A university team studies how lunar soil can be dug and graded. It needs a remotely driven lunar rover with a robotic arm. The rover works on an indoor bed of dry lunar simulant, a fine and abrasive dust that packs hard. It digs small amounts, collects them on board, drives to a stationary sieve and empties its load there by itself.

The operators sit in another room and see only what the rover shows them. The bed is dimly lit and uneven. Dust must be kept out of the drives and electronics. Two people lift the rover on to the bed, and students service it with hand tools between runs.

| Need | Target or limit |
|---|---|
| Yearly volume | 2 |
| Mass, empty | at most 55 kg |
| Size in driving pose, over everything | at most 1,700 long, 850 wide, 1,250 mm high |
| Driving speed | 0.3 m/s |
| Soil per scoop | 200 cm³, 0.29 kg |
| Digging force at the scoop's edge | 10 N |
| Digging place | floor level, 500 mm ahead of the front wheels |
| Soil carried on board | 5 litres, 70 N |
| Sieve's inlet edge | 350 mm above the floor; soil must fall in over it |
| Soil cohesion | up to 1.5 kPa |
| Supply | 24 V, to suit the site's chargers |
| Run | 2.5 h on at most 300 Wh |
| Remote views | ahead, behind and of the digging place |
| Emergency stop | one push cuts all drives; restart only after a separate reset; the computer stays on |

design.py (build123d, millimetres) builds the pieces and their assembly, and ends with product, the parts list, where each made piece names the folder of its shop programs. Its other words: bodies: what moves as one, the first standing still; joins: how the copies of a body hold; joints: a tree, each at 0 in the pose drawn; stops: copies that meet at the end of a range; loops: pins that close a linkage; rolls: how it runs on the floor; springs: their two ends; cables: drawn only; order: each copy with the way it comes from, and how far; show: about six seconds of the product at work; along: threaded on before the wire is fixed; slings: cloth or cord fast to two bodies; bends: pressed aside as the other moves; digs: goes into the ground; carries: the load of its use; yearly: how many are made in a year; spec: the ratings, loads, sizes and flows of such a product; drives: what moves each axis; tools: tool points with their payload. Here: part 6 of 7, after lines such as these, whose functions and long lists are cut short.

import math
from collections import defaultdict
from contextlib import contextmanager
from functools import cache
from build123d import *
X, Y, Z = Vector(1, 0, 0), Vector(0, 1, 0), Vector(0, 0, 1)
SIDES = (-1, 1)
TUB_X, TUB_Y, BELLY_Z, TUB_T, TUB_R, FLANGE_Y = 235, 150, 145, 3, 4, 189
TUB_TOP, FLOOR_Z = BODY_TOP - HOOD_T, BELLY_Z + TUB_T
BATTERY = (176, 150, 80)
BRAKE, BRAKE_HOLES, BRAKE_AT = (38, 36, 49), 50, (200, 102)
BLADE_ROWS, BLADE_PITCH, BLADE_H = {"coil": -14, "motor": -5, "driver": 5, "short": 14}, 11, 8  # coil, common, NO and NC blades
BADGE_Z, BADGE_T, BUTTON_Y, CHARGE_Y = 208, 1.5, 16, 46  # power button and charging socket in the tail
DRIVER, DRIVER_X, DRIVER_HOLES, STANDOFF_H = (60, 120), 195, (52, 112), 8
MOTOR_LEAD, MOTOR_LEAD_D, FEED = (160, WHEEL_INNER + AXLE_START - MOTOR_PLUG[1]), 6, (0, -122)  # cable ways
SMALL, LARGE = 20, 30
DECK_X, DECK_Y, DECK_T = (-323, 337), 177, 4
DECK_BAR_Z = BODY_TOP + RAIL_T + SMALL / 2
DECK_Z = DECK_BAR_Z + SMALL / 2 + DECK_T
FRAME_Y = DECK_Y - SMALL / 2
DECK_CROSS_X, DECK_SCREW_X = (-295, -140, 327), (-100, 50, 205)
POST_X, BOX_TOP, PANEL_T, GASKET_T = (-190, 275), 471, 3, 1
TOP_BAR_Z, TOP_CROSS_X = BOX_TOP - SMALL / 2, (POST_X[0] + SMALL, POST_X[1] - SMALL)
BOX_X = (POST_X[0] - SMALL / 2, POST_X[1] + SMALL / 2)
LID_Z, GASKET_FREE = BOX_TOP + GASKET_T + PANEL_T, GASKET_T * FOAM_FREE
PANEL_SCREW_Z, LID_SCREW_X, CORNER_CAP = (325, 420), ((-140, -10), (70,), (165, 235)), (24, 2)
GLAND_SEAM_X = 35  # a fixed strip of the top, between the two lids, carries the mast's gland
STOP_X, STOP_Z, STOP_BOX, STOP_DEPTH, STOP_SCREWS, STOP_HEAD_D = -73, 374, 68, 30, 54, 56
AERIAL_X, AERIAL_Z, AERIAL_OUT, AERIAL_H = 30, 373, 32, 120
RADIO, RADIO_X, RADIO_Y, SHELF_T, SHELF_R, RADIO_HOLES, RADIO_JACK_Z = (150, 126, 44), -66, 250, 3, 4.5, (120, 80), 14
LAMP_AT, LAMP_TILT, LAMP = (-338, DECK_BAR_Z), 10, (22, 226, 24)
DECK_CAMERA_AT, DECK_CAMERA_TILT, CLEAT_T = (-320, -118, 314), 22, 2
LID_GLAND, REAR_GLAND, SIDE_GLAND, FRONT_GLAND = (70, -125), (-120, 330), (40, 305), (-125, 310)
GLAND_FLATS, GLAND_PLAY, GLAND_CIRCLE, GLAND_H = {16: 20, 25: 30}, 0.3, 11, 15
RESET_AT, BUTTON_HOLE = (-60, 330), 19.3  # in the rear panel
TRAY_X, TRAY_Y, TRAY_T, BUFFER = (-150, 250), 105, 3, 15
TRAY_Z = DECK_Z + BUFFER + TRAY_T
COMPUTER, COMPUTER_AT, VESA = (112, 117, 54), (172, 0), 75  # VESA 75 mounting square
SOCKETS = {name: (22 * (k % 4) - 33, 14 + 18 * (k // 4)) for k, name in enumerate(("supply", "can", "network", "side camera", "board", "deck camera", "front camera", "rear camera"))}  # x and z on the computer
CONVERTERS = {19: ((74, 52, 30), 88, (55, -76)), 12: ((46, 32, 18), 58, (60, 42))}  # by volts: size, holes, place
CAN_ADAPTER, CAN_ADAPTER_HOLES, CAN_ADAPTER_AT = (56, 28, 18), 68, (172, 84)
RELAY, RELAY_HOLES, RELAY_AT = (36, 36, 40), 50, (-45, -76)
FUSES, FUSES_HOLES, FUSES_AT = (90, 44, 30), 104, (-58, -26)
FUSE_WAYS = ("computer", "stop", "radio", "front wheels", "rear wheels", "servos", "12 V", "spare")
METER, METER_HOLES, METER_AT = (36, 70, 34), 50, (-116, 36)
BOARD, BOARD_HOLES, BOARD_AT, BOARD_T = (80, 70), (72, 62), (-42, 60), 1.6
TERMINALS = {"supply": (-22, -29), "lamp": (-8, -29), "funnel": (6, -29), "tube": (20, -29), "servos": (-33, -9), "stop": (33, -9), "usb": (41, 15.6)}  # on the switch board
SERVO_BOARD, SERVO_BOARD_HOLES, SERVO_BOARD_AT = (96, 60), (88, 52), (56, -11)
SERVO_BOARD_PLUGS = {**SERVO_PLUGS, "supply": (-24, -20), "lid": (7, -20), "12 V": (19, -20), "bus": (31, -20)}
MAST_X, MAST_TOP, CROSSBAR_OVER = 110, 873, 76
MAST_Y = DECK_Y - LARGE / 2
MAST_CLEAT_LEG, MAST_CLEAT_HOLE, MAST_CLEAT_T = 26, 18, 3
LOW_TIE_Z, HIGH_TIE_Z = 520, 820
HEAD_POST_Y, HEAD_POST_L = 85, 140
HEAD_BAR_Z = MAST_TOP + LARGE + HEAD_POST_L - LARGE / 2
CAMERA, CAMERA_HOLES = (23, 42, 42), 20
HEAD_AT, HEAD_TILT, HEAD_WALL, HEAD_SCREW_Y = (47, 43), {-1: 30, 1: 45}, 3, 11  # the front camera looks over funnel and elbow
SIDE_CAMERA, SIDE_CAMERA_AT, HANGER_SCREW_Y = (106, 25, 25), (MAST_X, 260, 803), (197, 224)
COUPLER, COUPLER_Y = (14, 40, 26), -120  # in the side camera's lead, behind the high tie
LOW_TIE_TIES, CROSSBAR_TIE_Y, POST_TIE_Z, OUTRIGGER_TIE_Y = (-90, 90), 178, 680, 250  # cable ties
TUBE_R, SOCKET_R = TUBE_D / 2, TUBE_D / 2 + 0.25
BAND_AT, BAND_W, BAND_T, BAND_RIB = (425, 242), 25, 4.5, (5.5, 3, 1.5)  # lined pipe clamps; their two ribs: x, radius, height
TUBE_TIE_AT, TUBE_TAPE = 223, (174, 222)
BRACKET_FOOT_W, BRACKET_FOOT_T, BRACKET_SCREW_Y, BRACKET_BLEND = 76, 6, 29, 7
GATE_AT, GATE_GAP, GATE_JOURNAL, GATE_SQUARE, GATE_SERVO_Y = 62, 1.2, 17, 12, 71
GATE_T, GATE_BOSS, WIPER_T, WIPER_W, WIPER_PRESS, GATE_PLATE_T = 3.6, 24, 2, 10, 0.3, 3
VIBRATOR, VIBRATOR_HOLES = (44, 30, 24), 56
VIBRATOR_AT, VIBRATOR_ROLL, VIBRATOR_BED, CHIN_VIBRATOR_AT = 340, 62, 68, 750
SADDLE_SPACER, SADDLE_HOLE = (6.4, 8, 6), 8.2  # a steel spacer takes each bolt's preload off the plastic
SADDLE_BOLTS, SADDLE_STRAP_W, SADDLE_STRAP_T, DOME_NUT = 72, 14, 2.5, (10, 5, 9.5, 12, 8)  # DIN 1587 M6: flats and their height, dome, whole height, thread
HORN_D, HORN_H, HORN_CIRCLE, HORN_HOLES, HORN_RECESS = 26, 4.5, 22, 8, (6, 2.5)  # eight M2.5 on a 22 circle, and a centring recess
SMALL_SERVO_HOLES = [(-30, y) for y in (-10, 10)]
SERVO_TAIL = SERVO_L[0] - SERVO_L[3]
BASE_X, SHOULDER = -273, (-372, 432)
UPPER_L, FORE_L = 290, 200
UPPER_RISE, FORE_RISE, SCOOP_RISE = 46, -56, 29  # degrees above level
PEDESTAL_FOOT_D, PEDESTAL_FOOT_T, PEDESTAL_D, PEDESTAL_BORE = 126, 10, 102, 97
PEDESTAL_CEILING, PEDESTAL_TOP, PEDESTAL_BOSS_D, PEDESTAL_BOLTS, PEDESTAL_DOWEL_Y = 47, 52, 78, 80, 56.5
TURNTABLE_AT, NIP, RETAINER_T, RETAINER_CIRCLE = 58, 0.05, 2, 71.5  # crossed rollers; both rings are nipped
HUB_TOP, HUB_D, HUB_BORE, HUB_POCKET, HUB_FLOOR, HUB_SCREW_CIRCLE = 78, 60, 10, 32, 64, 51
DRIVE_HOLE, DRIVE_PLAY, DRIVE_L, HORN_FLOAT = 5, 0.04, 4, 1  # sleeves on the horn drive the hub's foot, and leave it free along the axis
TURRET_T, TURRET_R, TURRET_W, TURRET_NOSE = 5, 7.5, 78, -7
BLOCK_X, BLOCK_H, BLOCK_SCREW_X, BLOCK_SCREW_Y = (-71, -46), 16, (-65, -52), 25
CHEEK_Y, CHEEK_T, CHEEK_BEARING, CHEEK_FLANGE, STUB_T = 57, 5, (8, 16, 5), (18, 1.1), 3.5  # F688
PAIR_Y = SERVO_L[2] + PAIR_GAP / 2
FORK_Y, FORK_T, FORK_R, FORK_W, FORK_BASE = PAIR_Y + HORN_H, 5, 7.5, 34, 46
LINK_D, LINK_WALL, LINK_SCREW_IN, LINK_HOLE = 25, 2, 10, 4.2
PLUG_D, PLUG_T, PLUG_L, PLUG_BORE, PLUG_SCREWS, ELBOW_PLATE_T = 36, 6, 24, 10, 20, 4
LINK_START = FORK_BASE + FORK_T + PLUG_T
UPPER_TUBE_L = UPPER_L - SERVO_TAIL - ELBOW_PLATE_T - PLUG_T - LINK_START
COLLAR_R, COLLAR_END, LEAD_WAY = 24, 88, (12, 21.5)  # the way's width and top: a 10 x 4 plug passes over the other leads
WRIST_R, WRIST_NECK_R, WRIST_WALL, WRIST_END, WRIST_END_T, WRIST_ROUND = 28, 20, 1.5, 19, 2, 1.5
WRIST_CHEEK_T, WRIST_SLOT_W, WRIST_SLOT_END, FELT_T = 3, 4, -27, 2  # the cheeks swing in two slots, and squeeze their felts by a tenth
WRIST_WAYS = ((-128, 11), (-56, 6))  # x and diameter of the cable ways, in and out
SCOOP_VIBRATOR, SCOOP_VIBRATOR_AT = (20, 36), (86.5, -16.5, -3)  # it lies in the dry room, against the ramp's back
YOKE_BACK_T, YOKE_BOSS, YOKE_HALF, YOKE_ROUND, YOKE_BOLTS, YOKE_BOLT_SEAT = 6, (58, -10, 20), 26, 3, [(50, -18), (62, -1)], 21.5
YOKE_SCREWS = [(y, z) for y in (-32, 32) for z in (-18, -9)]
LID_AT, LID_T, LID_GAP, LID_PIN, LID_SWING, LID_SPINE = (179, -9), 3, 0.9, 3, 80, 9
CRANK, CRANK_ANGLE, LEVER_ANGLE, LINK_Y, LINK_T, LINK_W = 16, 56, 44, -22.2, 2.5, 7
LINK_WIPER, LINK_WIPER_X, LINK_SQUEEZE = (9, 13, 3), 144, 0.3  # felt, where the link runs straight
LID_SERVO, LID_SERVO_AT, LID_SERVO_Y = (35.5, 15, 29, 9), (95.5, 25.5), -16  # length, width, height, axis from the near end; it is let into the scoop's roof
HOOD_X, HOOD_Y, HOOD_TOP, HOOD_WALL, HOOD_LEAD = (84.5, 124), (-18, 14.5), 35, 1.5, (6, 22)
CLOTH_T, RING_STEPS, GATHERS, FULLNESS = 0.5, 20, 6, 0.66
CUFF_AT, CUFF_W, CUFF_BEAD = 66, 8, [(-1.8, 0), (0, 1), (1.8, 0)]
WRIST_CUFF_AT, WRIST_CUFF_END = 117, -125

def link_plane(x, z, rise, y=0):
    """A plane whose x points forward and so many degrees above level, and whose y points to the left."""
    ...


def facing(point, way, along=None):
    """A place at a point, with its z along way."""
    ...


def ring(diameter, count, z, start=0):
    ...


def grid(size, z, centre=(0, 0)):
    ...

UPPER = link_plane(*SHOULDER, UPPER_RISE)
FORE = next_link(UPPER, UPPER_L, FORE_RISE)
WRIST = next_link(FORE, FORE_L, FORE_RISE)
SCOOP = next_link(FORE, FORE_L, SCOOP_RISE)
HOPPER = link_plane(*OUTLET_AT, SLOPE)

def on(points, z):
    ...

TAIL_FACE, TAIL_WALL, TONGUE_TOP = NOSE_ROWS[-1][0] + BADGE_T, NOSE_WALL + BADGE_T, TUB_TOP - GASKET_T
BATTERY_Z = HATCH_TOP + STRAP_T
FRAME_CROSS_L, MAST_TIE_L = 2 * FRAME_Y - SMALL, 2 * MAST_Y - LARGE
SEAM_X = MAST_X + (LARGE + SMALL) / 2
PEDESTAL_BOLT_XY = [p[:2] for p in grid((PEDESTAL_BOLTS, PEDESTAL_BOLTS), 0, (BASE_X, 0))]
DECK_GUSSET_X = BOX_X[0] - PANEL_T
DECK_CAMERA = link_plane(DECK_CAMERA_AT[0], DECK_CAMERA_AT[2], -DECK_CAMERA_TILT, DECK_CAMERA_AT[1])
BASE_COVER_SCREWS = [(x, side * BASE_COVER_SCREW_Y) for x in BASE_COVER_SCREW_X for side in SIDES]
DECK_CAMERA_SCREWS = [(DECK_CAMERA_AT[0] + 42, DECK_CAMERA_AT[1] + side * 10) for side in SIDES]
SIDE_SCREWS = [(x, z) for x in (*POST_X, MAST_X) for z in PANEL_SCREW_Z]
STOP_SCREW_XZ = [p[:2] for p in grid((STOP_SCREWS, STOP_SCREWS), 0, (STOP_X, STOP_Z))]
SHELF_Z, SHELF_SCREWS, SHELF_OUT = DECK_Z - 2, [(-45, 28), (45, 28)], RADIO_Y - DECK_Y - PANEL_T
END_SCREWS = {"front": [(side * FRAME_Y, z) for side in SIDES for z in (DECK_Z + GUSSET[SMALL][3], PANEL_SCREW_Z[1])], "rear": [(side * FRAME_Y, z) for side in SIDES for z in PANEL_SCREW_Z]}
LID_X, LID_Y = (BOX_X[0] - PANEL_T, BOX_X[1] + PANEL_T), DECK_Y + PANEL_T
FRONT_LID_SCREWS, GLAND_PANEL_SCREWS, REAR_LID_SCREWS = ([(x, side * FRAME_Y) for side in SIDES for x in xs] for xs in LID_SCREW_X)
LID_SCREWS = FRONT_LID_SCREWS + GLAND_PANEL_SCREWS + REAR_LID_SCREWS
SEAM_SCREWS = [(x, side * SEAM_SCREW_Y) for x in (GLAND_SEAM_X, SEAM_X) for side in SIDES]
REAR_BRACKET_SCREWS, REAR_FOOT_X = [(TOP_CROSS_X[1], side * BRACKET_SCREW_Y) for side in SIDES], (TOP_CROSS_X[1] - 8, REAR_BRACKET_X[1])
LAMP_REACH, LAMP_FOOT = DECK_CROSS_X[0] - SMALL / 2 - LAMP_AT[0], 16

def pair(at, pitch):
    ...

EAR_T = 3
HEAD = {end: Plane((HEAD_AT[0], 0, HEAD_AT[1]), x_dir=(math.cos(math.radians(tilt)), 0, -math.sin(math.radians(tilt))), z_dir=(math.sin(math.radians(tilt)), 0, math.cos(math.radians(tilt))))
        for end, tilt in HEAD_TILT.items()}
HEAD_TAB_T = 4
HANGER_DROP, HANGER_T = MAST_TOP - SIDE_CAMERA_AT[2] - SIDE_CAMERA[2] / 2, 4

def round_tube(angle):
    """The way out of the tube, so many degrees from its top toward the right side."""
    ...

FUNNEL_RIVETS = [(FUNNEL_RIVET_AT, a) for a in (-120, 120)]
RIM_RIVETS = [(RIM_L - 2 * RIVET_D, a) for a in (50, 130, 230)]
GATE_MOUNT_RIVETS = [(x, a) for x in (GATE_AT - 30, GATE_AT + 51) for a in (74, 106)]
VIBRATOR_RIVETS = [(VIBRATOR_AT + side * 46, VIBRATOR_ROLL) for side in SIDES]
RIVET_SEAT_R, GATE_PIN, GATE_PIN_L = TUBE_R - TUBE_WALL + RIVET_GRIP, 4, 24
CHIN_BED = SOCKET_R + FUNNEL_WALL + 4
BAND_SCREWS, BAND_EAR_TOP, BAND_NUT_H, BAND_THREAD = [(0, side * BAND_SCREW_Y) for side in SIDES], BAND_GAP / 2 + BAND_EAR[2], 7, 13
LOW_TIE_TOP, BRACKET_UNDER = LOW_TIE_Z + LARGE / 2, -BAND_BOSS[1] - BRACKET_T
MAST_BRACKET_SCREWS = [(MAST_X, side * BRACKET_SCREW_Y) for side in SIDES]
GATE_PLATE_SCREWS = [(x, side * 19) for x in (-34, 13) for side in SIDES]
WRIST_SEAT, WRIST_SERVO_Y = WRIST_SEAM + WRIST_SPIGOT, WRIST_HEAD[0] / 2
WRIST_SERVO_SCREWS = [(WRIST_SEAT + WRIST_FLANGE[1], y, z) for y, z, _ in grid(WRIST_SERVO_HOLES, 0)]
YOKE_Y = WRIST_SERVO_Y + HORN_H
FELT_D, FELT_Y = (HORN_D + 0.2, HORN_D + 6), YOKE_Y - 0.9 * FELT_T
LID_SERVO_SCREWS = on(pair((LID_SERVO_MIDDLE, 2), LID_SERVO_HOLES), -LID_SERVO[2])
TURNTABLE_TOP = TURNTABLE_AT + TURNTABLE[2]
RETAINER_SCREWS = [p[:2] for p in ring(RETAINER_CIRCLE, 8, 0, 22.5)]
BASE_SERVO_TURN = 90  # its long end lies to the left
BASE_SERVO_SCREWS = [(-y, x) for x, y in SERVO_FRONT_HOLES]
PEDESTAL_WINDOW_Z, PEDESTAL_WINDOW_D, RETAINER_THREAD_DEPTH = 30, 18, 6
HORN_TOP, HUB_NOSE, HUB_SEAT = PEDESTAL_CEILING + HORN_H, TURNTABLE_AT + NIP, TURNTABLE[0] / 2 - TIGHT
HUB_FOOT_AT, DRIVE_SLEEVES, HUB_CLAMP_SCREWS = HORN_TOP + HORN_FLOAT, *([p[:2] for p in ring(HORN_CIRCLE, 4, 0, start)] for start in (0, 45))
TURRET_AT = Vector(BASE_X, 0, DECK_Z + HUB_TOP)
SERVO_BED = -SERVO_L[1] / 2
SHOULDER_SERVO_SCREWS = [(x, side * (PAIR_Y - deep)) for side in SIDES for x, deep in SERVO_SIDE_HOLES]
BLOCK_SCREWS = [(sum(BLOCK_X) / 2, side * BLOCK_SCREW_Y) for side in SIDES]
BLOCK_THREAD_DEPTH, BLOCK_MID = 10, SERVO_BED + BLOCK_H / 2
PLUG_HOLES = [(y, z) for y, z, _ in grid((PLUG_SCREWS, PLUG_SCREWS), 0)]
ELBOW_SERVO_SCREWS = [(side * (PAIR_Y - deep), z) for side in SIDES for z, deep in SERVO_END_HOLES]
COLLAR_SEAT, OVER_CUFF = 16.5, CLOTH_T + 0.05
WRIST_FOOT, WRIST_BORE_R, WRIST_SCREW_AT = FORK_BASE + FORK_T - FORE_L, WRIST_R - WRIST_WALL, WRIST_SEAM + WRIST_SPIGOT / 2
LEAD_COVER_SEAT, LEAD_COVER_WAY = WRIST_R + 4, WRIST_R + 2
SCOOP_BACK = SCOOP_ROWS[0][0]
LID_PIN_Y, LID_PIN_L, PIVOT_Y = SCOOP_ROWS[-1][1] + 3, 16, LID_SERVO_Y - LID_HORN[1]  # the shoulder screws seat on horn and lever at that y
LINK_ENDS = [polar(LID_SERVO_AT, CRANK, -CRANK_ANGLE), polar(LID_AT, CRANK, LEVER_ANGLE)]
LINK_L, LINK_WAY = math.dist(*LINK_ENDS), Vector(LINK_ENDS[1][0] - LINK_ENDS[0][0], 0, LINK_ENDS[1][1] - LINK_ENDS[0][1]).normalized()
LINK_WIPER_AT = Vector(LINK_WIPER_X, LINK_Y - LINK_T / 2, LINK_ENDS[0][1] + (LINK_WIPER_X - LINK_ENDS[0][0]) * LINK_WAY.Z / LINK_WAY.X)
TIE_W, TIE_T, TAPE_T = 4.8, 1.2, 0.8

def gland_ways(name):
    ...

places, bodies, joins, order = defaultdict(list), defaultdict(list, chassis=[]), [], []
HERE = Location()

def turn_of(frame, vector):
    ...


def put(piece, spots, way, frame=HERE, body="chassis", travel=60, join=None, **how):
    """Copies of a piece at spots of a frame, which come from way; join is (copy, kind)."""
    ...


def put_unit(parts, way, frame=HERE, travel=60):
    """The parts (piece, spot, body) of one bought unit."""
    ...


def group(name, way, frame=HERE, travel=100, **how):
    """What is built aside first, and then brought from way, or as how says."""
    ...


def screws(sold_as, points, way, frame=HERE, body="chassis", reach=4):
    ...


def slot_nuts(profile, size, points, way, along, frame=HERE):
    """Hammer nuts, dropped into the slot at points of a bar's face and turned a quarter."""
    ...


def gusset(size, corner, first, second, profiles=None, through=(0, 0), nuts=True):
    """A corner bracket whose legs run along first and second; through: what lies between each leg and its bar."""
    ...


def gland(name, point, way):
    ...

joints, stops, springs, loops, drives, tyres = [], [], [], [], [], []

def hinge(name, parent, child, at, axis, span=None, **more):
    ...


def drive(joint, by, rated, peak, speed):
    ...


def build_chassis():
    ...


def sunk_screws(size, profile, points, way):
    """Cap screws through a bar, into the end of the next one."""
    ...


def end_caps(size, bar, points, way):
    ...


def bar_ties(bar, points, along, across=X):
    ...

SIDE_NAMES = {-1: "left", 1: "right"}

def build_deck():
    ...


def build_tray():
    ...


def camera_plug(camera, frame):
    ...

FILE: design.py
def build_box():
    cross_bars = {}
    for name, start, way, crosses, post_x in zip(("front", "rear"), BOX_X, (X, -X), ((TOP_CROSS_X[0], GLAND_SEAM_X), (SEAM_X, TOP_CROSS_X[1])), POST_X):
        with group(name + " top frame", Z, travel=30):
            cross_bars[name] = put("Cross bar", [facing((x, -FRAME_CROSS_L / 2, TOP_BAR_Z), Y) for x in crosses], Z)
            for side in SIDES:
                put(f"Top bar {name} {SIDE_NAMES[side]}", facing((start, side * FRAME_Y, TOP_BAR_Z), way, Z), Y * side)
                sunk_screws(5, SMALL, [(x, side * FRAME_Y, TOP_BAR_Z) for x in crosses], Y * side)
        sunk_screws(5, SMALL, [(post_x, side * FRAME_Y, TOP_BAR_Z) for side in SIDES], Z)
        for side in SIDES:
            corner = Vector(MAST_X, side * MAST_Y, BOX_TOP - SMALL) - way * LARGE / 2
            on_bar, on_post = corner - way * MAST_CLEAT_HOLE + Y * side * (FRAME_Y - MAST_Y), corner - Z * MAST_CLEAT_HOLE
            slot_nuts(SMALL, 4, [on_bar], -Z, way)
            slot_nuts(LARGE, 4, [on_post], -way, Z)
            put("Mast cleat", facing(corner, -Z, -way), -way - Z, travel=40)
            for point, outward in ((on_bar, -Z), (on_post, -way)):
                screws("ISO7380 M4x8", [point + outward * MAST_CLEAT_T], outward, reach=30)
    for side in SIDES:
        face, way = side * DECK_Y, Y * side
        for x, z in SIDE_SCREWS:
            slot_nuts(LARGE if x == MAST_X else SMALL, 4, [(x, side * (MAST_Y + LARGE / 2), z)], way, Z)
    for name, face, way, port in (("front", BOX_X[0], -X, FRONT_GLAND), ("rear", BOX_X[1], X, REAR_GLAND)):
        slot_nuts(SMALL, 4, [(face, y, z) for y, z in END_SCREWS[name]], way, Z)
        with group(name + " panel", way, travel=30):
            put(f"{name.title()} panel", facing((face - PANEL_T * (way.X < 0), 0, 0), X, Y), way)
            gland("Gland", Vector(face, *port) + way * PANEL_T, way)
            if name == "rear":
                put("Reset button", facing((face + PANEL_T, *RESET_AT), X), X, travel=40)
                put("Button nut", facing((face, *RESET_AT), -X), -X, travel=35)
        screws("ISO7380 M4x8", [Vector(face, y, z) + way * PANEL_T for y, z in END_SCREWS[name] if z in PANEL_SCREW_Z], way)
    for side in SIDES:
        gusset(SMALL, (DECK_GUSSET_X, side * FRAME_Y, DECK_Z), -X, Z, through=(DECK_T, PANEL_T), nuts=False)
        outside, way = side * (DECK_Y + PANEL_T), Y * side
        with group(SIDE_NAMES[side] + " panel", way, travel=60):
            put(f"{SIDE_NAMES[side].title()} panel", facing((0, max(outside, side * DECK_Y), 0), -Y, X), way)
            put("Aerial", facing((AERIAL_X, outside, AERIAL_Z), way, X * -side), way, travel=15)
            put("Aerial nut", facing((AERIAL_X, side * DECK_Y, AERIAL_Z), -way), -way, travel=10)
            if side < 0:
                frame = facing((STOP_X, outside, STOP_Z), way)
                with group("stop button", way, travel=30):
                    put("Stop housing", HERE, Z, frame)
                    put("Stop button", Pos(0, 0, STOP_DEPTH), Z, frame, travel=20)
                    put("Stop contacts", Pos(0, 0, STOP_DEPTH), -Z, frame, travel=35)
                screws("ISO4762 M4x40", [(x, outside - STOP_DEPTH, z) for x, z in STOP_SCREW_XZ], way)
                put("Lock nut M4", [facing((x, -DECK_Y, z), Y) for x, z in STOP_SCREW_XZ], Y, travel=12)
            else:
                frame = Pos(RADIO_X, outside, SHELF_Z)
                gland("Side gland", (SIDE_GLAND[0], outside, SIDE_GLAND[1]), way)
                put("Radio shelf", HERE, Y, frame)
                screws("ISO7380 M4x12", [(x, SHELF_T, z) for x, z in SHELF_SCREWS], Y, frame)
                put("Lock nut M4", [facing((x, -PANEL_T, z), -Y) for x, z in SHELF_SCREWS], -Y, frame, travel=12)
        screws("ISO7380 M4x8", [(x, outside, z) for x, z in SIDE_SCREWS], way)
    put("Radio", Pos(RADIO_X, RADIO_Y, SHELF_Z + SHELF_T), Y, travel=140)
    screws("ISO7380 M4x10", grid(RADIO_HOLES, SHELF_Z, (RADIO_X, RADIO_Y)), -Z)
    slot_nuts(SMALL, 4, on(REAR_BRACKET_SCREWS, BOX_TOP), Z, Y)
    slot_nuts(SMALL, 4, on(SEAM_SCREWS, BOX_TOP), Z, Y)
    slot_nuts(SMALL, 4, on(LID_SCREWS, BOX_TOP), Z, X)
    put("Rear gasket", Pos(0, 0, BOX_TOP), X + Z, travel=30, join=(cross_bars["rear"][0], "glue"))
    put("Front gasket", Pos(0, 0, BOX_TOP), Z - X, travel=60, join=(cross_bars["front"][0], "glue"))
    face = DECK_CROSS_X[0] - SMALL / 2
    slot_nuts(SMALL, 4, [(face, side * (LAMP[1] / 2 + LAMP_FOOT), DECK_BAR_Z) for side in SIDES], -X, Y)
    with group("lamp", -X):
        spot = link_plane(*LAMP_AT, -LAMP_TILT).location
        joins.append([*put_unit([("Lamp", spot, "chassis"), ("Lamp lens", spot, "chassis")], -X), "glue"])  # bonded by the lamp's maker
        for side in SIDES:
            put("Lamp bracket", facing((face, side * LAMP[1] / 2, DECK_BAR_Z), Z * -side, -X), Y * side)
            screws("ISO7380 M5x10", [(LAMP_AT[0], side * (LAMP[1] / 2 + CLEAT_T), LAMP_AT[1])], Y * side)
    screws("ISO7380 M4x6", [(face - CLEAT_T, side * (LAMP[1] / 2 + LAMP_FOOT), DECK_BAR_Z) for side in SIDES], -X)
    with group("deck camera", Z):
        put("Camera cleat", Pos(DECK_CAMERA_AT[0], DECK_CAMERA_AT[1], DECK_Z), Z)
        camera = put("Depth camera", HERE, X, DECK_CAMERA.location)
        screws("ISO7380 M3x8", [(-CAMERA[0] / 2 - CLEAT_T, side * CAMERA_HOLES / 2, 0) for side in SIDES], -X, DECK_CAMERA.location)
    screws("ISO7380 M4x6", on(DECK_CAMERA_SCREWS, DECK_Z + CLEAT_T), Z)
    camera_plug(camera, DECK_CAMERA.location)


def servo(kind, spot, frame, fixed, moving, way, turn=0):
    return put_unit([(kind, spot, fixed), (kind + " horn", spot * Rot(0, 0, turn), moving)], way, frame, 70)


def rivets(spots, tube):
    for x, angle in spots:
        put("Blind rivet", facing(X * x + round_tube(angle) * RIVET_SEAT_R, round_tube(angle)), round_tube(angle), HOPPER.location, travel=20, join=(tube, "stake"))


def vibrator(spot):
    put("Vibrator", HERE, Z, spot, travel=20)
    screws("TAPPING 3.5x13", on(pair((0, 0), VIBRATOR_HOLES), EAR_T), Z, spot)


def mast_tie(z):
    tie = put("Mast tie", facing((MAST_X, -MAST_TIE_L / 2, z), Y), -X)
    for side in SIDES:
        sunk_screws(8, LARGE, [(MAST_X, side * MAST_Y, z)], Y * side)
    return tie

def build_hopper():
    frame = HOPPER.location
    bar_ties(mast_tie(LOW_TIE_Z), [(MAST_X, y - TIE_W / 2, LOW_TIE_Z) for y in LOW_TIE_TIES], Y, -Z)
    for side in SIDES:
        gusset(LARGE, (MAST_X, side * MAST_TIE_L / 2, LOW_TIE_TOP), Y * -side, Z)
    slot_nuts(LARGE, 5, on(MAST_BRACKET_SCREWS, LOW_TIE_TOP), Z, Y)
    cradles = []
    for name, x in zip(("Mast bracket", "Rear bracket"), BAND_AT):
        with group(name.lower(), Z, travel=40):
            put(name, HERE, Z)
            cradles.append(put("Clamp bottom", Pos(x, 0, 0), Z, frame, travel=20))
            put("Washer M8", facing((x, 0, BRACKET_UNDER), -Z), -Z, frame, travel=10)
            screws("ISO7380 M8x30", [(x, 0, BRACKET_UNDER - 1.6)], -Z, frame)
    screws("ISO7380 M5x12", on(MAST_BRACKET_SCREWS, LOW_TIE_TOP + BRACKET_FOOT_T), Z)
    put("Large washer M4", [Pos(p) for p in on(REAR_BRACKET_SCREWS, BOX_TOP + BRACKET_FOOT_T)], Z, travel=10)
    screws("ISO7380 M4x12", on(REAR_BRACKET_SCREWS, BOX_TOP + BRACKET_FOOT_T + 1), Z)
    with group("hopper", Z, travel=400):
        tube = put("Tube", HERE, Z, frame)
        spot = frame * facing((VIBRATOR_AT, 0, 0), round_tube(VIBRATOR_ROLL))
        put("Vibrator saddle", HERE, Z, spot, travel=40)
        rivets(VIBRATOR_RIVETS, tube)
        seat = TUBE_R + SADDLE_STRAP_T - SADDLE_SPACER[2]
        for x, y in pair((VIBRATOR_AT, 0), SADDLE_BOLTS):  # the smooth heads lie in the soil's way
            put("Saddle bolt", facing((x, y, seat), -Z), -Z, frame, path=[list(turn_of(frame, move)) for move in (Z * -30, X * -(x + 10))])
            put("Saddle spacer", Pos(x, y, seat), Z, frame, travel=15)
            put("Dome nut", Pos(x, y, TUBE_R + SADDLE_STRAP_T), Z, frame, travel=15)
        vibrator(spot * Pos(0, 0, VIBRATOR_BED))
        with group("gate", -X, frame, 90):
            gate = put("Gate", Pos(GATE_AT, 0, 0), -X, frame, "gate")
            put("Gate wiper", facing((GATE_AT + GATE_T / 2, 0, 0), X, -Y), X, frame, "gate", 20, (gate, "glue"))
        put("Gate pin", facing((GATE_AT, TUBE_R, 0), -Y), Y, frame, "gate", 25, (gate, "glue"))
        put("Gate mount", HERE, -Y, frame)
        rivets(GATE_MOUNT_RIVETS, tube)
        spot = facing((GATE_AT, -GATE_SERVO_Y, 0), Y, -X)
        with group("gate drive", -Y, frame, 45):
            by = servo("Small servo", spot, frame, "chassis", "gate", -Y)
            put("Gate plate", HERE, Z, frame * spot, travel=15)
            screws("ISO4762 M2.5x6", on(SMALL_SERVO_HOLES, GATE_PLATE_T), Z, frame * spot)
            put("Gate driver", Pos(0, 0, HORN_H), Z, frame * spot, "gate")
            screws("ISO4762 M2.5x8", ring(HORN_CIRCLE, 4, 2 * HORN_H), Z, frame * spot, "gate")
        screws("TAPPING 3.5x13", on(GATE_PLATE_SCREWS, 0), -Z, frame * spot, reach=40)
        put("Outlet rim", HERE, -X, frame, travel=30)
        rivets(RIM_RIVETS, tube)
        put("Funnel", HERE, X, frame)
        rivets(FUNNEL_RIVETS, tube)
        vibrator(frame * facing((CHIN_VIBRATOR_AT, 0, -CHIN_BED), -Z, Y))
    for x, cradle in zip(BAND_AT, cradles):
        put("Clamp top", Pos(x, 0, 0), Z, frame, travel=65, join=(tube, "clamp"))
        screws("ISO7380 M6x16", on(BAND_SCREWS, BAND_EAR_TOP), Z, frame * Pos(x, 0, 0))
        joins.append([cradle, tube, "clamp"])
    put("Tube tape", facing((TUBE_TAPE[0], 0, 0), X), Z, frame, join=(tube, "glue"), in_place="wound")
    put("Tube tie", facing((TUBE_TIE_AT, 0, 0), X, Y), Z, frame, join=(tube, "tie"), in_place="tied")
    hinge("gate", "chassis", "gate", HOPPER.from_local_coords((GATE_AT, 0, 0)), Y, (0, 90))
    drive("gate", by, 1.5, 5, 45)


def mast_camera(end):
    """The rear camera is turned over, so that both sockets look to the left."""
    return facing((MAST_X, 0, HEAD_BAR_Z), Z, X * end) * HEAD[end].location * Rot(90 + 90 * end, 0, 0)


def build_mast():
    top = MAST_TOP + LARGE
    bar = put("Mast crossbar", facing((MAST_X, -DECK_Y, top - LARGE / 2), Y, Z), Z)
    sunk_screws(8, LARGE, [(MAST_X, side * MAST_Y, top - LARGE / 2) for side in SIDES], Z)
    for side in SIDES:
        gusset(LARGE, (MAST_X, side * MAST_TIE_L / 2, MAST_TOP), Y * -side, -Z)
    put("Lead coupler", Pos(MAST_X + LARGE / 2, COUPLER_Y, HIGH_TIE_Z), X, join=(mast_tie(HIGH_TIE_Z), "glue"))
    for y, way in ((DECK_Y + CROSSBAR_OVER, Y), (-DECK_Y, -Y)):
        end_caps(LARGE, bar, [(MAST_X, y, top - LARGE / 2)], way)
    bar_ties(bar, [(MAST_X, CROSSBAR_TIE_Y, top - LARGE / 2)], Y, -X)
    for side in SIDES:
        put("Head post", Pos(MAST_X, side * HEAD_POST_Y, top), Z)
        gusset(LARGE, (MAST_X, side * (HEAD_POST_Y + LARGE / 2), top), Y * side, Z)
    put("Head bar", facing((MAST_X, LARGE / 2 - HEAD_POST_Y, HEAD_BAR_Z), Y), Z)
    for side in SIDES:
        gusset(LARGE, (MAST_X, side * (HEAD_POST_Y - LARGE / 2), HEAD_BAR_Z - LARGE / 2), Y * -side, -Z)
    for end in SIDES:
        frame = facing((MAST_X, 0, HEAD_BAR_Z), Z, X * end)
        slot_nuts(LARGE, 5, [(LARGE / 2, side * HEAD_SCREW_Y, 0) for side in SIDES], X, Y, frame)
        with group(f"{'front' if end < 0 else 'rear'} head", X, frame):
            put(f"{'Front' if end < 0 else 'Rear'} camera head", HERE, Z, frame)
            camera = put("Depth camera", HERE, X, mast_camera(end))
            screws("ISO7380 M3x8", [(-CAMERA[0] / 2 - HEAD_WALL, side * CAMERA_HOLES / 2, 0) for side in SIDES], -X, frame * HEAD[end].location)
        screws("ISO7380 M5x10", [(LARGE / 2 + HEAD_TAB_T, side * HEAD_SCREW_Y, 0) for side in SIDES], X, frame)
        camera_plug(camera, mast_camera(end))
    slot_nuts(LARGE, 5, [(MAST_X, y, MAST_TOP) for y in HANGER_SCREW_Y], -Z, Y)
    with group("side camera", -Z):
        put("Camera hanger", Pos(MAST_X, 0, MAST_TOP), Z)
        put("Side camera", Pos(SIDE_CAMERA_AT), -Z)
        put("Tripod screw", Pos(SIDE_CAMERA_AT[0], SIDE_CAMERA_AT[1], MAST_TOP - HANGER_DROP + HANGER_T), Z, travel=HANGER_DROP + 10)
    screws("ISO7380 M5x10", [(MAST_X, y, MAST_TOP - HANGER_T) for y in HANGER_SCREW_Y], -Z, reach=60)


def build_lids():
    """Each lid comes off alone, with mast, hopper and gland panel in place."""
    with group("gland panel", Z, path=[[0, 0, 10], [-50, 0, 0], [0, 0, 50], [0, -2 * LID_Y - 10, 0]]):
        put("Gland panel", Pos(0, 0, BOX_TOP + GASKET_T), Z)
        gland("Lid gland", (*LID_GLAND, LID_Z), Z)
    screws("ISO7380 M4x8", on(GLAND_PANEL_SCREWS, LID_Z), Z)
    for name, edge, end, lift in zip(("Front lid", "Rear lid"), LID_X, SIDES, (40, 10)):
        with group(name.lower(), Z, path=[[0, 0, lift], [0, -2 * LID_Y - 10, 0]]):
            lid = put(name, Pos(0, 0, BOX_TOP + GASKET_T), Z)
            put("Corner cap", [Pos(edge - end * CORNER_CAP[0] / 2, side * (LID_Y - CORNER_CAP[0] / 2), LID_Z) for side in SIDES], Z, travel=10, join=(lid, "glue"))
    screws("ISO7380 M4x8", on(FRONT_LID_SCREWS + REAR_LID_SCREWS, LID_Z), Z)
    put("Large washer M4", [Pos(p) for p in on(SEAM_SCREWS, LID_Z)], Z, travel=10)
    screws("ISO7380 M4x10", on(SEAM_SCREWS, LID_Z + 1), Z)


def horn_screws(sold_as, y, frame, body):
    for side in SIDES:
        screws(sold_as, [(x, side * y, z) for x, z, _ in ring(HORN_CIRCLE, HORN_HOLES, 0)], Y * side, frame, body)


def link_root(frame, body, tube):
    """Fork, plug and tube of a link. Epoxy fills the plug's play, so that the link cannot rock on its cross screws."""
    put("Fork", HERE, X, frame, body)
    plug = put("Link plug", facing((FORK_BASE + FORK_T, 0, 0), X, Z), X, frame, body)
    screws("ISO7380 M3x10", [(FORK_BASE, y, z) for y, z in PLUG_HOLES], -X, frame, body)
    return put(tube, facing((LINK_START, 0, 0), X, Z), X, frame, body, join=(plug, "glue"))


def link_screws(sold_as, x, y, frame, body):
    for side in SIDES:
        screws(sold_as, [(x, side * y, 0)], Y * side, frame, body)


def servo_pair(x, frame, fixed, moving, way, rise=0):
    """Both go into the fork."""
    return [servo("Joint servo", facing((x, side * PAIR_Y, 0), Y * side, X), frame, fixed, moving, way, -side * rise) for side in SIDES][0]


def build_arm():
    base, upper, fore, wrist, scoop = Pos(BASE_X, 0, DECK_Z), UPPER.location, FORE.location, WRIST.location, SCOOP.location
    with group("pedestal", Z):
        pedestal = put("Pedestal", HERE, Z, base)
        put("Dowel 4x14", [Pos(0, side * PEDESTAL_DOWEL_Y, -DECK_T) for side in SIDES], -Z, base, travel=20, join=(pedestal, "press"))
        put("Pedestal bush", facing((0, PEDESTAL_D / 2, PEDESTAL_WINDOW_Z), Y), Y, base, travel=10, join=(pedestal, "press"))
        # A setting ring between its horn and the pedestal's centre hole holds the servo on the bearing's axis while its screws are tightened.
        drive("base", servo("Base servo", Pos(0, 0, PEDESTAL_CEILING) * Rot(0, 0, BASE_SERVO_TURN), base, "chassis", "turret", -Z), 3.2, 10.6, 45)
        screws("ISO4762 M2.5x10", on(BASE_SERVO_SCREWS, PEDESTAL_TOP), Z, base)
        put("Drive sleeve", [Pos(p) for p in on(DRIVE_SLEEVES, HORN_TOP)], Z, base, "turret", 25)
        screws("ISO4762 M2.5x8", on(DRIVE_SLEEVES, HORN_TOP + DRIVE_L), Z, base, "turret")
        put("Hub foot", HERE, Z, base, "turret", 25)
        put_unit([("Turntable bearing inner ring", Pos(0, 0, TURNTABLE_AT), "turret"), ("Turntable bearing outer ring", Pos(0, 0, TURNTABLE_AT), "chassis")], Z, base, 15)
        put("Retainer", Pos(0, 0, TURNTABLE_TOP), Z, base)
        screws("ISO4762 M2.5x6", on(RETAINER_SCREWS, TURNTABLE_TOP + RETAINER_T), Z, base)
        put("Turret hub", HERE, Z, base, "turret")
        screws("ISO4762 M3x10", on(HUB_CLAMP_SCREWS, HUB_FLOOR), Z, base, "turret")
    screws("ISO4762 M6x20", on(PEDESTAL_BOLT_XY, DECK_Z + PEDESTAL_FOOT_T), Z)
    with group("turret", Z):
        put("Turret", Pos(TURRET_AT), Z, body="turret")
        put("Turret block", HERE, Z, upper, "turret")
        screws("ISO7380 M4x16", on(BLOCK_SCREWS, SERVO_BED - TURRET_T), -Z, upper, "turret")
    screws("ISO4762 M4x12", ring(HUB_SCREW_CIRCLE, 4, HUB_TOP + TURRET_T, 45), Z, base, "turret")
    tail = UPPER_L - SERVO_TAIL - ELBOW_PLATE_T
    with group("upper arm", Z, upper, 40):
        tube = link_root(upper, "upper arm", "Upper tube")
        put("Sleeve collar", HERE, X, upper, "upper arm", UPPER_TUBE_L + 10)
        link_screws("ISO7380 M4x12", LINK_START + LINK_SCREW_IN, COLLAR_SEAT, upper, "upper arm")
        with group("elbow plate", X, upper):
            put("Elbow plate", facing((tail, 0, 0), X, Y), X, upper, "upper arm")
            put("Link plug", facing((tail, 0, 0), -X, Z), -X, upper, "upper arm", join=(tube, "glue"))
            screws("ISO10642 M3x10", [(tail + ELBOW_PLATE_T, y, z) for y, z in PLUG_HOLES], X, upper, "upper arm")
        link_screws("ISO7380 M4x8", tail - PLUG_T - LINK_SCREW_IN, LINK_D / 2, upper, "upper arm")
        drive("shoulder", servo_pair(0, upper, "turret", "upper arm", -X), 7.8, 26, 30)
        stubs = {side: put("Stub axle", facing((0, side * (FORK_Y + FORK_T), 0), Y * side), Y * side, upper, "upper arm") for side in SIDES}
        horn_screws("ISO4762 M2.5x12", FORK_Y + FORK_T + STUB_T, upper, "upper arm")
    screws("ISO4762 M2.5x8", on(SHOULDER_SERVO_SCREWS, SERVO_BED - TURRET_T), -Z, upper, "turret")
    for side in SIDES:
        with group(SIDE_NAMES[-side] + " cheek", Y * side, upper, 20):
            cheek = put("Turret cheek", facing((0, side * (CHEEK_Y + CHEEK_T / 2) + CHEEK_T / 2, 0), -Y), Y * side, upper, "turret")
            spot = facing((0, side * (CHEEK_Y + CHEEK_T), 0), Y * side)
            inner, outer = put_unit([("Shoulder bearing inner ring", spot * Pos(0, 0, CHEEK_FLANGE[1] - CHEEK_BEARING[2]), "upper arm"), ("Shoulder bearing outer ring", spot, "turret")], Y * side, upper, 10)
            joins.extend([[outer, cheek, "press"], [inner, stubs[side], "glue"]])
        screws("ISO7380 M4x12", [(x, side * (CHEEK_Y + CHEEK_T), BLOCK_MID) for x in BLOCK_SCREW_X], Y * side, upper, "turret")
    with group("forearm", X, upper):
        put("Fork", HERE, X, fore, "forearm")
        neck = put("Wrist neck", facing((0, 0, 0), X), X, wrist, "forearm")
        put("Neck bush", Pos(WRIST_WAYS[0][0], 0, WRIST_NECK_R), Z, wrist, "forearm", 10, (neck, "press"))
        put("Axle bush", Pos(WRIST_WAYS[1][0], 0, WRIST_NECK_R), Z, wrist, "forearm", 12, (neck, "press"))
        screws("ISO7380 M3x10", [(FORK_BASE, y, z) for y, z in PLUG_HOLES], -X, fore, "forearm")
        horns = [("Wrist servo horn", scoop * facing((0, side * WRIST_SERVO_Y, 0), Y * side), "scoop") for side in SIDES]
        drive("wrist", put_unit([("Wrist servo", wrist, "forearm"), *horns], WRIST.x_dir)[:2], 3.9, 13, 45)
        screws("ISO4762 M3x10", WRIST_SERVO_SCREWS, X, wrist, "forearm", 70)
        drive("elbow", servo_pair(UPPER_L, upper, "upper arm", "forearm", -X, FORE_RISE - UPPER_RISE), 7.8, 26, 45)
        horn_screws("ISO4762 M2.5x8", FORK_Y + FORK_T, fore, "forearm")
    screws("ISO4762 M2.5x8", [(tail, y, z) for y, z in ELBOW_SERVO_SCREWS], -X, upper, "upper arm")
    # Each bag is sewn on the bench and slipped on over the wrist. With its ties cut it slides back from the servos and the pedestal's bolts.
    bags = {}
    for name, frame, body in (("Shoulder", HERE, "chassis"), ("Elbow", upper, "upper arm")):
        with group(name.lower() + " sleeve", Z, in_place="threaded"):
            bags[name] = [put(f"{name} sleeve {SIDE_NAMES[side]}", frame, Y * side, body=body, travel=90) for side in SIDES]
            joins.append([*bags[name], "sew"])
    for name, spot, body, held in (("Foot tie", base * Pos(0, 0, 3), "chassis", bags["Shoulder"]), ("Collar tie", upper * facing((CUFF_AT + 1, 0, 0), X, -Y), "upper arm", bags["Shoulder"]),
                                   ("Arm tie", upper * facing((COLLAR_END - 7, 0, 0), X, Y), "upper arm", bags["Elbow"])):
        tie = put(name, spot, Z, body=body, in_place="tied")
        joins.extend([tie, half, "tie"] for half in held)
    tape = put("Wrist tape", facing((0, 0, 0), X), Z, fore, "forearm", in_place="wound")
    joins.extend([tape, under, "glue"] for under in (neck, *bags["Elbow"]))
    put("Wrist tie", facing((WRIST_CUFF_AT + 3, 0, 0), X, -Y), Z, fore, "forearm", join=(tape, "tie"), in_place="tied")
    with group("base cover", Z, travel=200):
        cover = put("Base cover", HERE, Z)
        put("Base cover back", HERE, X, travel=10, join=(cover, "sew"))
    put("Large washer M4", [Pos(p) for p in on(BASE_COVER_SCREWS, DECK_Z + CLOTH_T)], Z, travel=10)
    screws("ISO7380 M4x6", on(BASE_COVER_SCREWS, DECK_Z + CLOTH_T + 1), Z)
    hinge("base", "chassis", "turret", TURRET_AT, Z, (-90, 90))
    hinge("shoulder", "turret", "upper arm", UPPER.origin, Y, (-60 - UPPER_RISE, 120 - UPPER_RISE))
    hinge("elbow", "upper arm", "forearm", FORE.origin, Y, (UPPER_RISE - FORE_RISE - 135, UPPER_RISE - FORE_RISE + 135))
    hinge("wrist", "forearm", "scoop", WRIST.origin, Y, (FORE_RISE - SCOOP_RISE - 110, FORE_RISE - SCOOP_RISE + 110))


def build_wrist():
    wrist, scoop = WRIST.location, SCOOP.location
    for side in SIDES:
        put("Felt ring", facing((0, side * FELT_Y, 0), Y * side), Y * side, wrist, "forearm", 10, ("Wrist servo-1", "glue"))
        put("Wrist cheek", facing((0, side * (YOKE_Y + WRIST_CHEEK_T / 2) + WRIST_CHEEK_T / 2, 0), -Y), Y * side, scoop, "scoop", 20)
    horn_screws("ISO7380 M2.5x6", YOKE_Y + WRIST_CHEEK_T, scoop, "scoop")
    put("Wrist can", facing((0, 0, 0), X), X, wrist, "forearm", 125)
    put("Lead cover", HERE, Z, wrist, "forearm", 20)
    screws("ISO4762 M3x12", [(WRIST_SCREW_AT, 0, LEAD_COVER_SEAT)], Z, wrist, "forearm")


def build_scoop():
    frame = SCOOP.location
    link = facing((LINK_ENDS[0][0], LINK_Y, LINK_ENDS[0][1]), -Y, LINK_WAY)
    with group("scoop", X, frame):
        scoop = put("Scoop", HERE, Z, frame, "scoop")
        spot = facing((LID_SERVO_AT[0], LID_SERVO_Y, LID_SERVO_AT[1]), -Y)
        put("Scoop vibrator", facing(SCOOP_VIBRATOR_AT, Y), -X, frame, "scoop", 30, (scoop, "glue"))
        case, horn = put_unit([("Lid servo", spot, "scoop"), ("Lid servo horn", spot * Rot(0, 0, -CRANK_ANGLE), "lid crank")], Z, frame, 30)
        joins.append([case, scoop, "glue"])  # epoxy beds it in its pocket
        drive("lid crank", (case, horn), 0.7, 2.1, 90)
        put("Link wiper", facing(LINK_WIPER_AT - X * LINK_WIPER[2] / 2, X), X, frame, "scoop", 120, (scoop, "glue"))
        put("Lid link", link, LINK_WAY, frame, "lid link", 150)
        on_crank, on_lever = (facing((x, PIVOT_Y, z), -Y) for x, z in LINK_ENDS)
        put("Pivot screw", on_crank, -Y, frame, "lid crank", 30)
        with group("scoop lid", X, frame, 120):
            lid = put("Lid", Pos(LID_AT[0], 0, LID_AT[1]), Z, frame, "lid")
            put("Insert", on_lever, -Y, frame, "lid", 10, (lid, "press"))
            put("Lid seal", Pos(LID_AT[0], 0, LID_AT[1] + LID_T), Z, frame, "lid", 20, (lid, "glue"))
        for side in SIDES:
            put("Lid pin", facing((LID_AT[0], side * LID_PIN_Y, LID_AT[1]), Y * -side), Y * side, frame, "scoop", 20, (scoop, "glue"))
        put("Pivot screw", on_lever, -Y, frame, "lid", path=[list(turn_of(frame, move)) for move in (Y * -7.5, X * 70)])
        put("Servo hood", HERE, Z, frame, "scoop", 30)
        screws("ISO7380 M2.5x6", [(x, y, z - HOOD_WALL) for x, y, z in LID_SERVO_SCREWS], -Z, frame * spot, "scoop")
        put("Yoke", HERE, -X, frame, "scoop")
        screws("TAPPING 3.5x16", [(SCOOP_BACK - YOKE_BACK_T, y, z) for y, z in YOKE_SCREWS], -X, frame, "scoop", 80)
    screws("ISO4762 M4x50", [(x, YOKE_BOLT_SEAT, z) for x, z in YOKE_BOLTS], Y, frame, "scoop")
    put("Lock nut M4", [facing((x, -YOKE_BOLT_SEAT, z), -Y) for x, z in YOKE_BOLTS], -Y, frame, "scoop", 15)
    hinge("lid crank", "scoop", "lid crank", in_scoop(LID_SERVO_AT), Y, (-LID_SWING, 0))
    hinge("lid link", "lid crank", "lid link", in_scoop(LINK_ENDS[0], LINK_Y), Y)
    hinge("lid", "scoop", "lid", in_scoop(LID_AT), Y)
    loops.append({"between": ["lid link", "lid"], "at": list(in_scoop(LINK_ENDS[1], LINK_Y)), "axis": list(Y)})


def in_scoop(at, y=0):
    return SCOOP.from_local_coords((at[0], y, at[1]))


for build in (build_chassis, build_deck, build_tray, build_box, build_hopper, build_mast, build_arm, build_wrist, build_scoop, build_lids):
    build()


# ---------------------------------------------------------------- cables
# Rails
#   24 V battery, 15 Ah, 40 A fuse, switched by the button in the tail and charged through the socket beside it -> service isolator and meter -> fuse block (6 mm2), whose negative bar takes every return.
#   Always on: 19 V converter (7.5 A fuse; 5 A for the computer), radio (2 A fuse; 0.4 A), stop circuit (2 A fuse; 0.4 A).
#   24 V drive rail: the 80 A contactor feeds the fuse block's other five ways (6 mm2).
#     Each wheel driver, 20 A fuse, 2.5 mm2: at 16 N m a motor takes 11.2 A in its phases, and 125 W of heat + 42 W of work = 7 A from the battery; 14 A a driver, 28 A in all.
#     Servo board, 20 A fuse, 2.5 mm2: 14.5 A with all seven servos stalled. Each has its own 3 A fuse, 3 A plug and 0.34 mm2 lead, and stalls at 2.2 A (gate 1.25 A).
#     12 V converter, 3 A fuse: 4.5 A of its 5 A, for switch board, lamp and vibrators (2.5 A) and the stalled lid servo (2 A). One way is spare.
#   The battery gives 32 A with the wheels at peak and 19 A with all servos stalled; wheels and arm work in turn.
# Stop: one NC contact of the button lies in the contactor's coil circuit, which holds itself through the contactor's NO contact. It cuts wheels, arm, lid, gate, vibrators and lamp, and after its release
#   nothing starts until the reset button in the rear panel is pressed. The second NC contact and the contactor's mirror contact tell the switch board, which its USB lead keeps alive, of a stop or a welded contact.
#   The coils of the four three-pole brake relays lie beside the contactor's. Without current each takes its hub motor off the driver and shorts all three phases: 2.25 N m for each rad/s, so the rover
#   stops in a few cm, and on a firm 10 degree slope creeps at 0.12 m/s. No drive has a holding brake: the rover is parked on the level or in soil, and the arm sinks against the drag of its gears.
# Drives and sensors
#   Four hub motors, 6.7 A rated and 11.2 A peak: front and rear driver (2 x 15 A; CAN from the adapter on the computer's USB) -> three 1.5 mm2 wires -> brake relay (16 A) -> 6 mm lead (3 x 1 mm2, and five Hall cores
#   straight from the driver) -> gland in the tub's floor -> M12 plug (12 A) -> socket in the axle -> 0.75 mm2 PTFE wires -> the winding's tags. Inside the motor only the phases are drawn
#   Base, two shoulder, two elbow, wrist and gate servo, each with its own driver and absolute encoder: a lead each from the servo board. The gate's is the red one.
#   Their half-duplex bus runs at 1 Mbit/s from a UART of its own on the switch board, through a sending and a receiving buffer: one write and read of all seven takes 1.8 ms.
#   Lid servo: 12 V behind a 2 A fuse, and pulse, by three of the scoop lead's five cores from the servo board. Lamp and vibrators: low-side switches on the switch board.
#   The scoop's vibrator hangs beside the funnel's on the other two cores, and both run while the scoop pours.
#   Two mast cameras, side camera and deck camera: USB 3 to the computer, which reaches the switch board by USB and the radio by Ethernet.
cables = []
BLACK_LEAD, RED_LEAD, GREY_LEAD = "black rubber", "#c02a20 plastic", "#55575c plastic"
PHASE_LEADS = ("yellow plastic", "green plastic", "blue plastic")


def fixed(*points, body="chassis", frame=HERE):
    """Corners of a cable's way, on one body."""
    return [(body, (frame * Pos(Vector(p))).position) for p in points]


def cable(d, finish, corners, sweep=None):
    """Runs from corner to corner, and begins each bend so far before its corner."""
    legs = [b - a for (_, a), (_, b) in zip(corners, corners[1:])]
    room = [leg.length / (1 if k in (0, len(legs) - 1) else 2) for k, leg in enumerate(legs)]
    through = [(*corners[0], legs[0])]
    for k, (body, corner) in enumerate(corners[1:-1]):
        back = min(sweep or 5 * d, room[k], room[k + 1])
        through += [(body, corner - legs[k].normalized() * back, legs[k]), (body, corner + legs[k + 1].normalized() * back, legs[k + 1])]
    through.append((*corners[-1], legs[-1]))
    kept = [through[0]] + [b for a, b in zip(through, through[1:]) if (b[1] - a[1]).length > 0.5]
    cables.append({"d": d, "finish": finish, "through": [[body, list(point), list(way.normalized())] for body, point, way in kept]})


def post(at, height, x=0, y=0):
    """A terminal on top of a unit on the tray."""
    return Vector(at[0] + x, at[1] + y, TRAY_Z + height)


def terminal(name):
    return post(BOARD_AT, STANDOFF_H - TRAY_T + BOARD_T, *TERMINALS[name])


def servo_plug(name):
    return post(SERVO_BOARD_AT, STANDOFF_H - TRAY_T + BOARD_T, *SERVO_BOARD_PLUGS[name])


def arch(start, end, z):
    """Up from one point, across at that height, and down to another."""
    start, end = Vector(start), Vector(end)
    return fixed(start, (start.X, start.Y, z), (end.X, end.Y, z), end)


def from_computer(socket, across):
    """Out of a socket on the computer's left face, and up to a height."""
    x, z = SOCKETS[socket]
    x, y, out = COMPUTER_AT[0] + x, COMPUTER_AT[1] - COMPUTER[1] / 2, 42 - 0.7 * z
    return fixed((x, y + 9, TRAY_Z + z), (x, y - out, TRAY_Z + z), (x, y - out, across))


def fuse(way):
    return post(FUSES_AT, FUSES[2], 10 * FUSE_WAYS.index(way) - 35, -16)


def converter(volts, end):
    (length, _, height), _, at = CONVERTERS[volts]
    return post(at, height - 4, end * (length / 2 - 5))


def can_socket(end):
    return post(CAN_ADAPTER_AT, CAN_ADAPTER[2] - 8, end * (CAN_ADAPTER[0] / 2 - 10))


def relay(x, y):
    return post(RELAY_AT, RELAY[2] + 8, 9 * x, 9 * y)


def feed(x, y, z):
    return Vector(FEED[0] + x, FEED[1] + y, z)


def bus(k):
    """The fuse block's negative bar, 0 to 7, with a feed stud beyond each end."""
    return post(FUSES_AT, FUSES[2], 9 * k - 31.5, 16)


def twin(d, corners, minus=None):
    """A red and a black core side by side; the black one may start from a terminal of its own."""
    for side, finish in zip(SIDES, (BLACK_LEAD, RED_LEAD)):
        way = [(body, point + Vector(1, 1, 0 < k < len(corners) - 1) * side * 0.36 * d) for k, (body, point) in enumerate(corners)]
        if minus and side < 0:
            way[:2] = fixed(minus, (minus.X, minus.Y, way[1][1].Z))
        cable(d, finish, way)


def beside(corners, offset):
    """The way of one lead of a bundle, which keeps its offset round every bend."""
    legs = [(b - a).normalized() for (_, a), (_, b) in zip(corners, corners[1:])]
    way = [(corners[0][0], corners[0][1] + offset)]
    for (body, corner), leg, onward in zip(corners[1:], legs, legs[1:] + legs[-1:]):
        last = way[-1][1]
        way.append((body, last + leg * (corner - last).dot(leg + onward) / leg.dot(leg + onward)))
    return way


def through_gland(name, k, inside, outside):
    """Corners of a lead's straight way outward, through its hole in the side gland or the lid's."""
    frame = facing((*LID_GLAND, LID_Z), Z) if name == "Lid gland" else facing((SIDE_GLAND[0], DECK_Y + PANEL_T, SIDE_GLAND[1]), Y)
    return fixed(*[(*gland_ways(name)[k][:2], z) for z in (-inside, 0, GLAND_H, outside)], frame=frame)


def level_with(corner, z):
    return fixed((corner[1].X, corner[1].Y, z))

def wire_supply():
    for side, finish, onward in zip(SIDES, (BLACK_LEAD, RED_LEAD), (bus(0), bus(-1))):
        socket, apart = Vector(40 + 6 * side, -BATTERY[1] / 2 - 9, BATTERY_Z + 61), 1.6 * side
        level = socket.Z + 1.5 * apart  # the loop lets the hatch down far enough to unplug the battery
        cable(4.4, finish, fixed(socket, (socket.X, -101 + apart, level), (130 + apart, -101 + apart, level), (130 + apart, -132 - apart, level), (40, -132 - apart, level)) + arch(feed(apart, apart, level), post(METER_AT, METER[2], 10 * side, -31), 400 + 1.5 * apart))
        cable(4.4, finish, arch(post(METER_AT, METER[2], 13 * side, 30), onward, 364 - 2 * apart))
    for y, back, x, d in ((BUTTON_Y, 32, 61, 3), (CHARGE_Y, 16, 71, 4)):
        socket = Vector(x, -BATTERY[1] / 2 - 9, BATTERY_Z + 61)
        cable(d, BLACK_LEAD, fixed((TUB_X + TAIL_FACE - back, -y, BADGE_Z), (x + 76, -y, BADGE_Z), (x + 76, x - 192, 226), (x, x - 192, 226), socket))
    cable(4.4, RED_LEAD, arch(bus(-1), relay(-1, -1), 378))
    cable(4.4, RED_LEAD, arch(relay(1, -1), bus(8), 378))
    cable(2, BLACK_LEAD, arch(relay(1, 1), bus(4), 358))
    twin(2.4, arch(fuse("computer"), converter(19, -1), 352), bus(1))
    for side, finish, start in zip(SIDES, (RED_LEAD, BLACK_LEAD), (fuse("servos"), bus(5))):
        clamp = servo_plug("supply") + Vector(side * 2.54, 0, 6)
        cable(3.6, finish, arch(start, clamp - Y * 15, 366 + 2 * side) + fixed(clamp))
    twin(2.4, arch(fuse("12 V"), converter(12, -1), 358), bus(6))
    cable(4, BLACK_LEAD, from_computer("supply", 362) + arch(converter(19, 1), converter(19, 1), 362)[2:])
    twin(2.4, arch(converter(12, 1), terminal("supply"), 346))
    twin(1.6, arch(converter(12, 1), servo_plug("12 V"), 340))
    cable(3, GREY_LEAD, arch(terminal("servos"), servo_plug("bus"), 384))
    port = terminal("usb") + Z * 5
    cable(3.5, GREY_LEAD, from_computer("board", 390) + arch(port, port + X * 40, 390)[2:] + fixed(port))
    for end, way in zip(SIDES, ("front wheels", "rear wheels")):
        plug = Vector(end * (DRIVER_X - 18), -5, BELLY_Z + STANDOFF_H + 12)
        twin(3.6, arch(fuse(way), feed(3.1 * end, -3.1 * end, 200), 386 + 6 * end) + fixed((plug.X, FEED[1], 200), (plug.X, plug.Y, 200), plug), bus(2 + (end > 0)))
    front, rear = (Vector(end * (DRIVER_X - 18), 5, BELLY_Z + STANDOFF_H + 12) for end in SIDES)
    cable(3.5, GREY_LEAD, from_computer("can", 376) + arch(can_socket(1), can_socket(1), 376)[2:])
    cable(3, GREY_LEAD, arch(can_socket(-1), feed(-4.2, -4.2, 215), 398) + fixed((front.X + 20, FEED[1] - 4.2, 215), (front.X, front.Y, 215), front))
    cable(3, GREY_LEAD, fixed(front + Y * 3, (front.X, 8, 196), (-125, 115, 196), (125, 115, 196), (rear.X, rear.Y, 196), rear))
    coils = [blade(*corner, "coil", 1) for corner in ((-1, -1), (-1, 1), (1, 1), (1, -1))]
    cable(2.4, BLACK_LEAD, arch(relay(-1, 1), feed(4.2, 4.2, 236), 370) + arch(coils[0], coils[0], 236)[2:])
    for start, end in zip(coils, coils[1:]):
        cable(2.4, BLACK_LEAD, arch(start, end, 236))


def blade(end, side, row, pole):
    """A terminal of a corner's brake relay."""
    return Vector(end * (BRAKE_AT[0] + BLADE_ROWS[row]), side * (BRAKE_AT[1] + pole * BLADE_PITCH), FLOOR_Z + BRAKE[2] + BLADE_H)
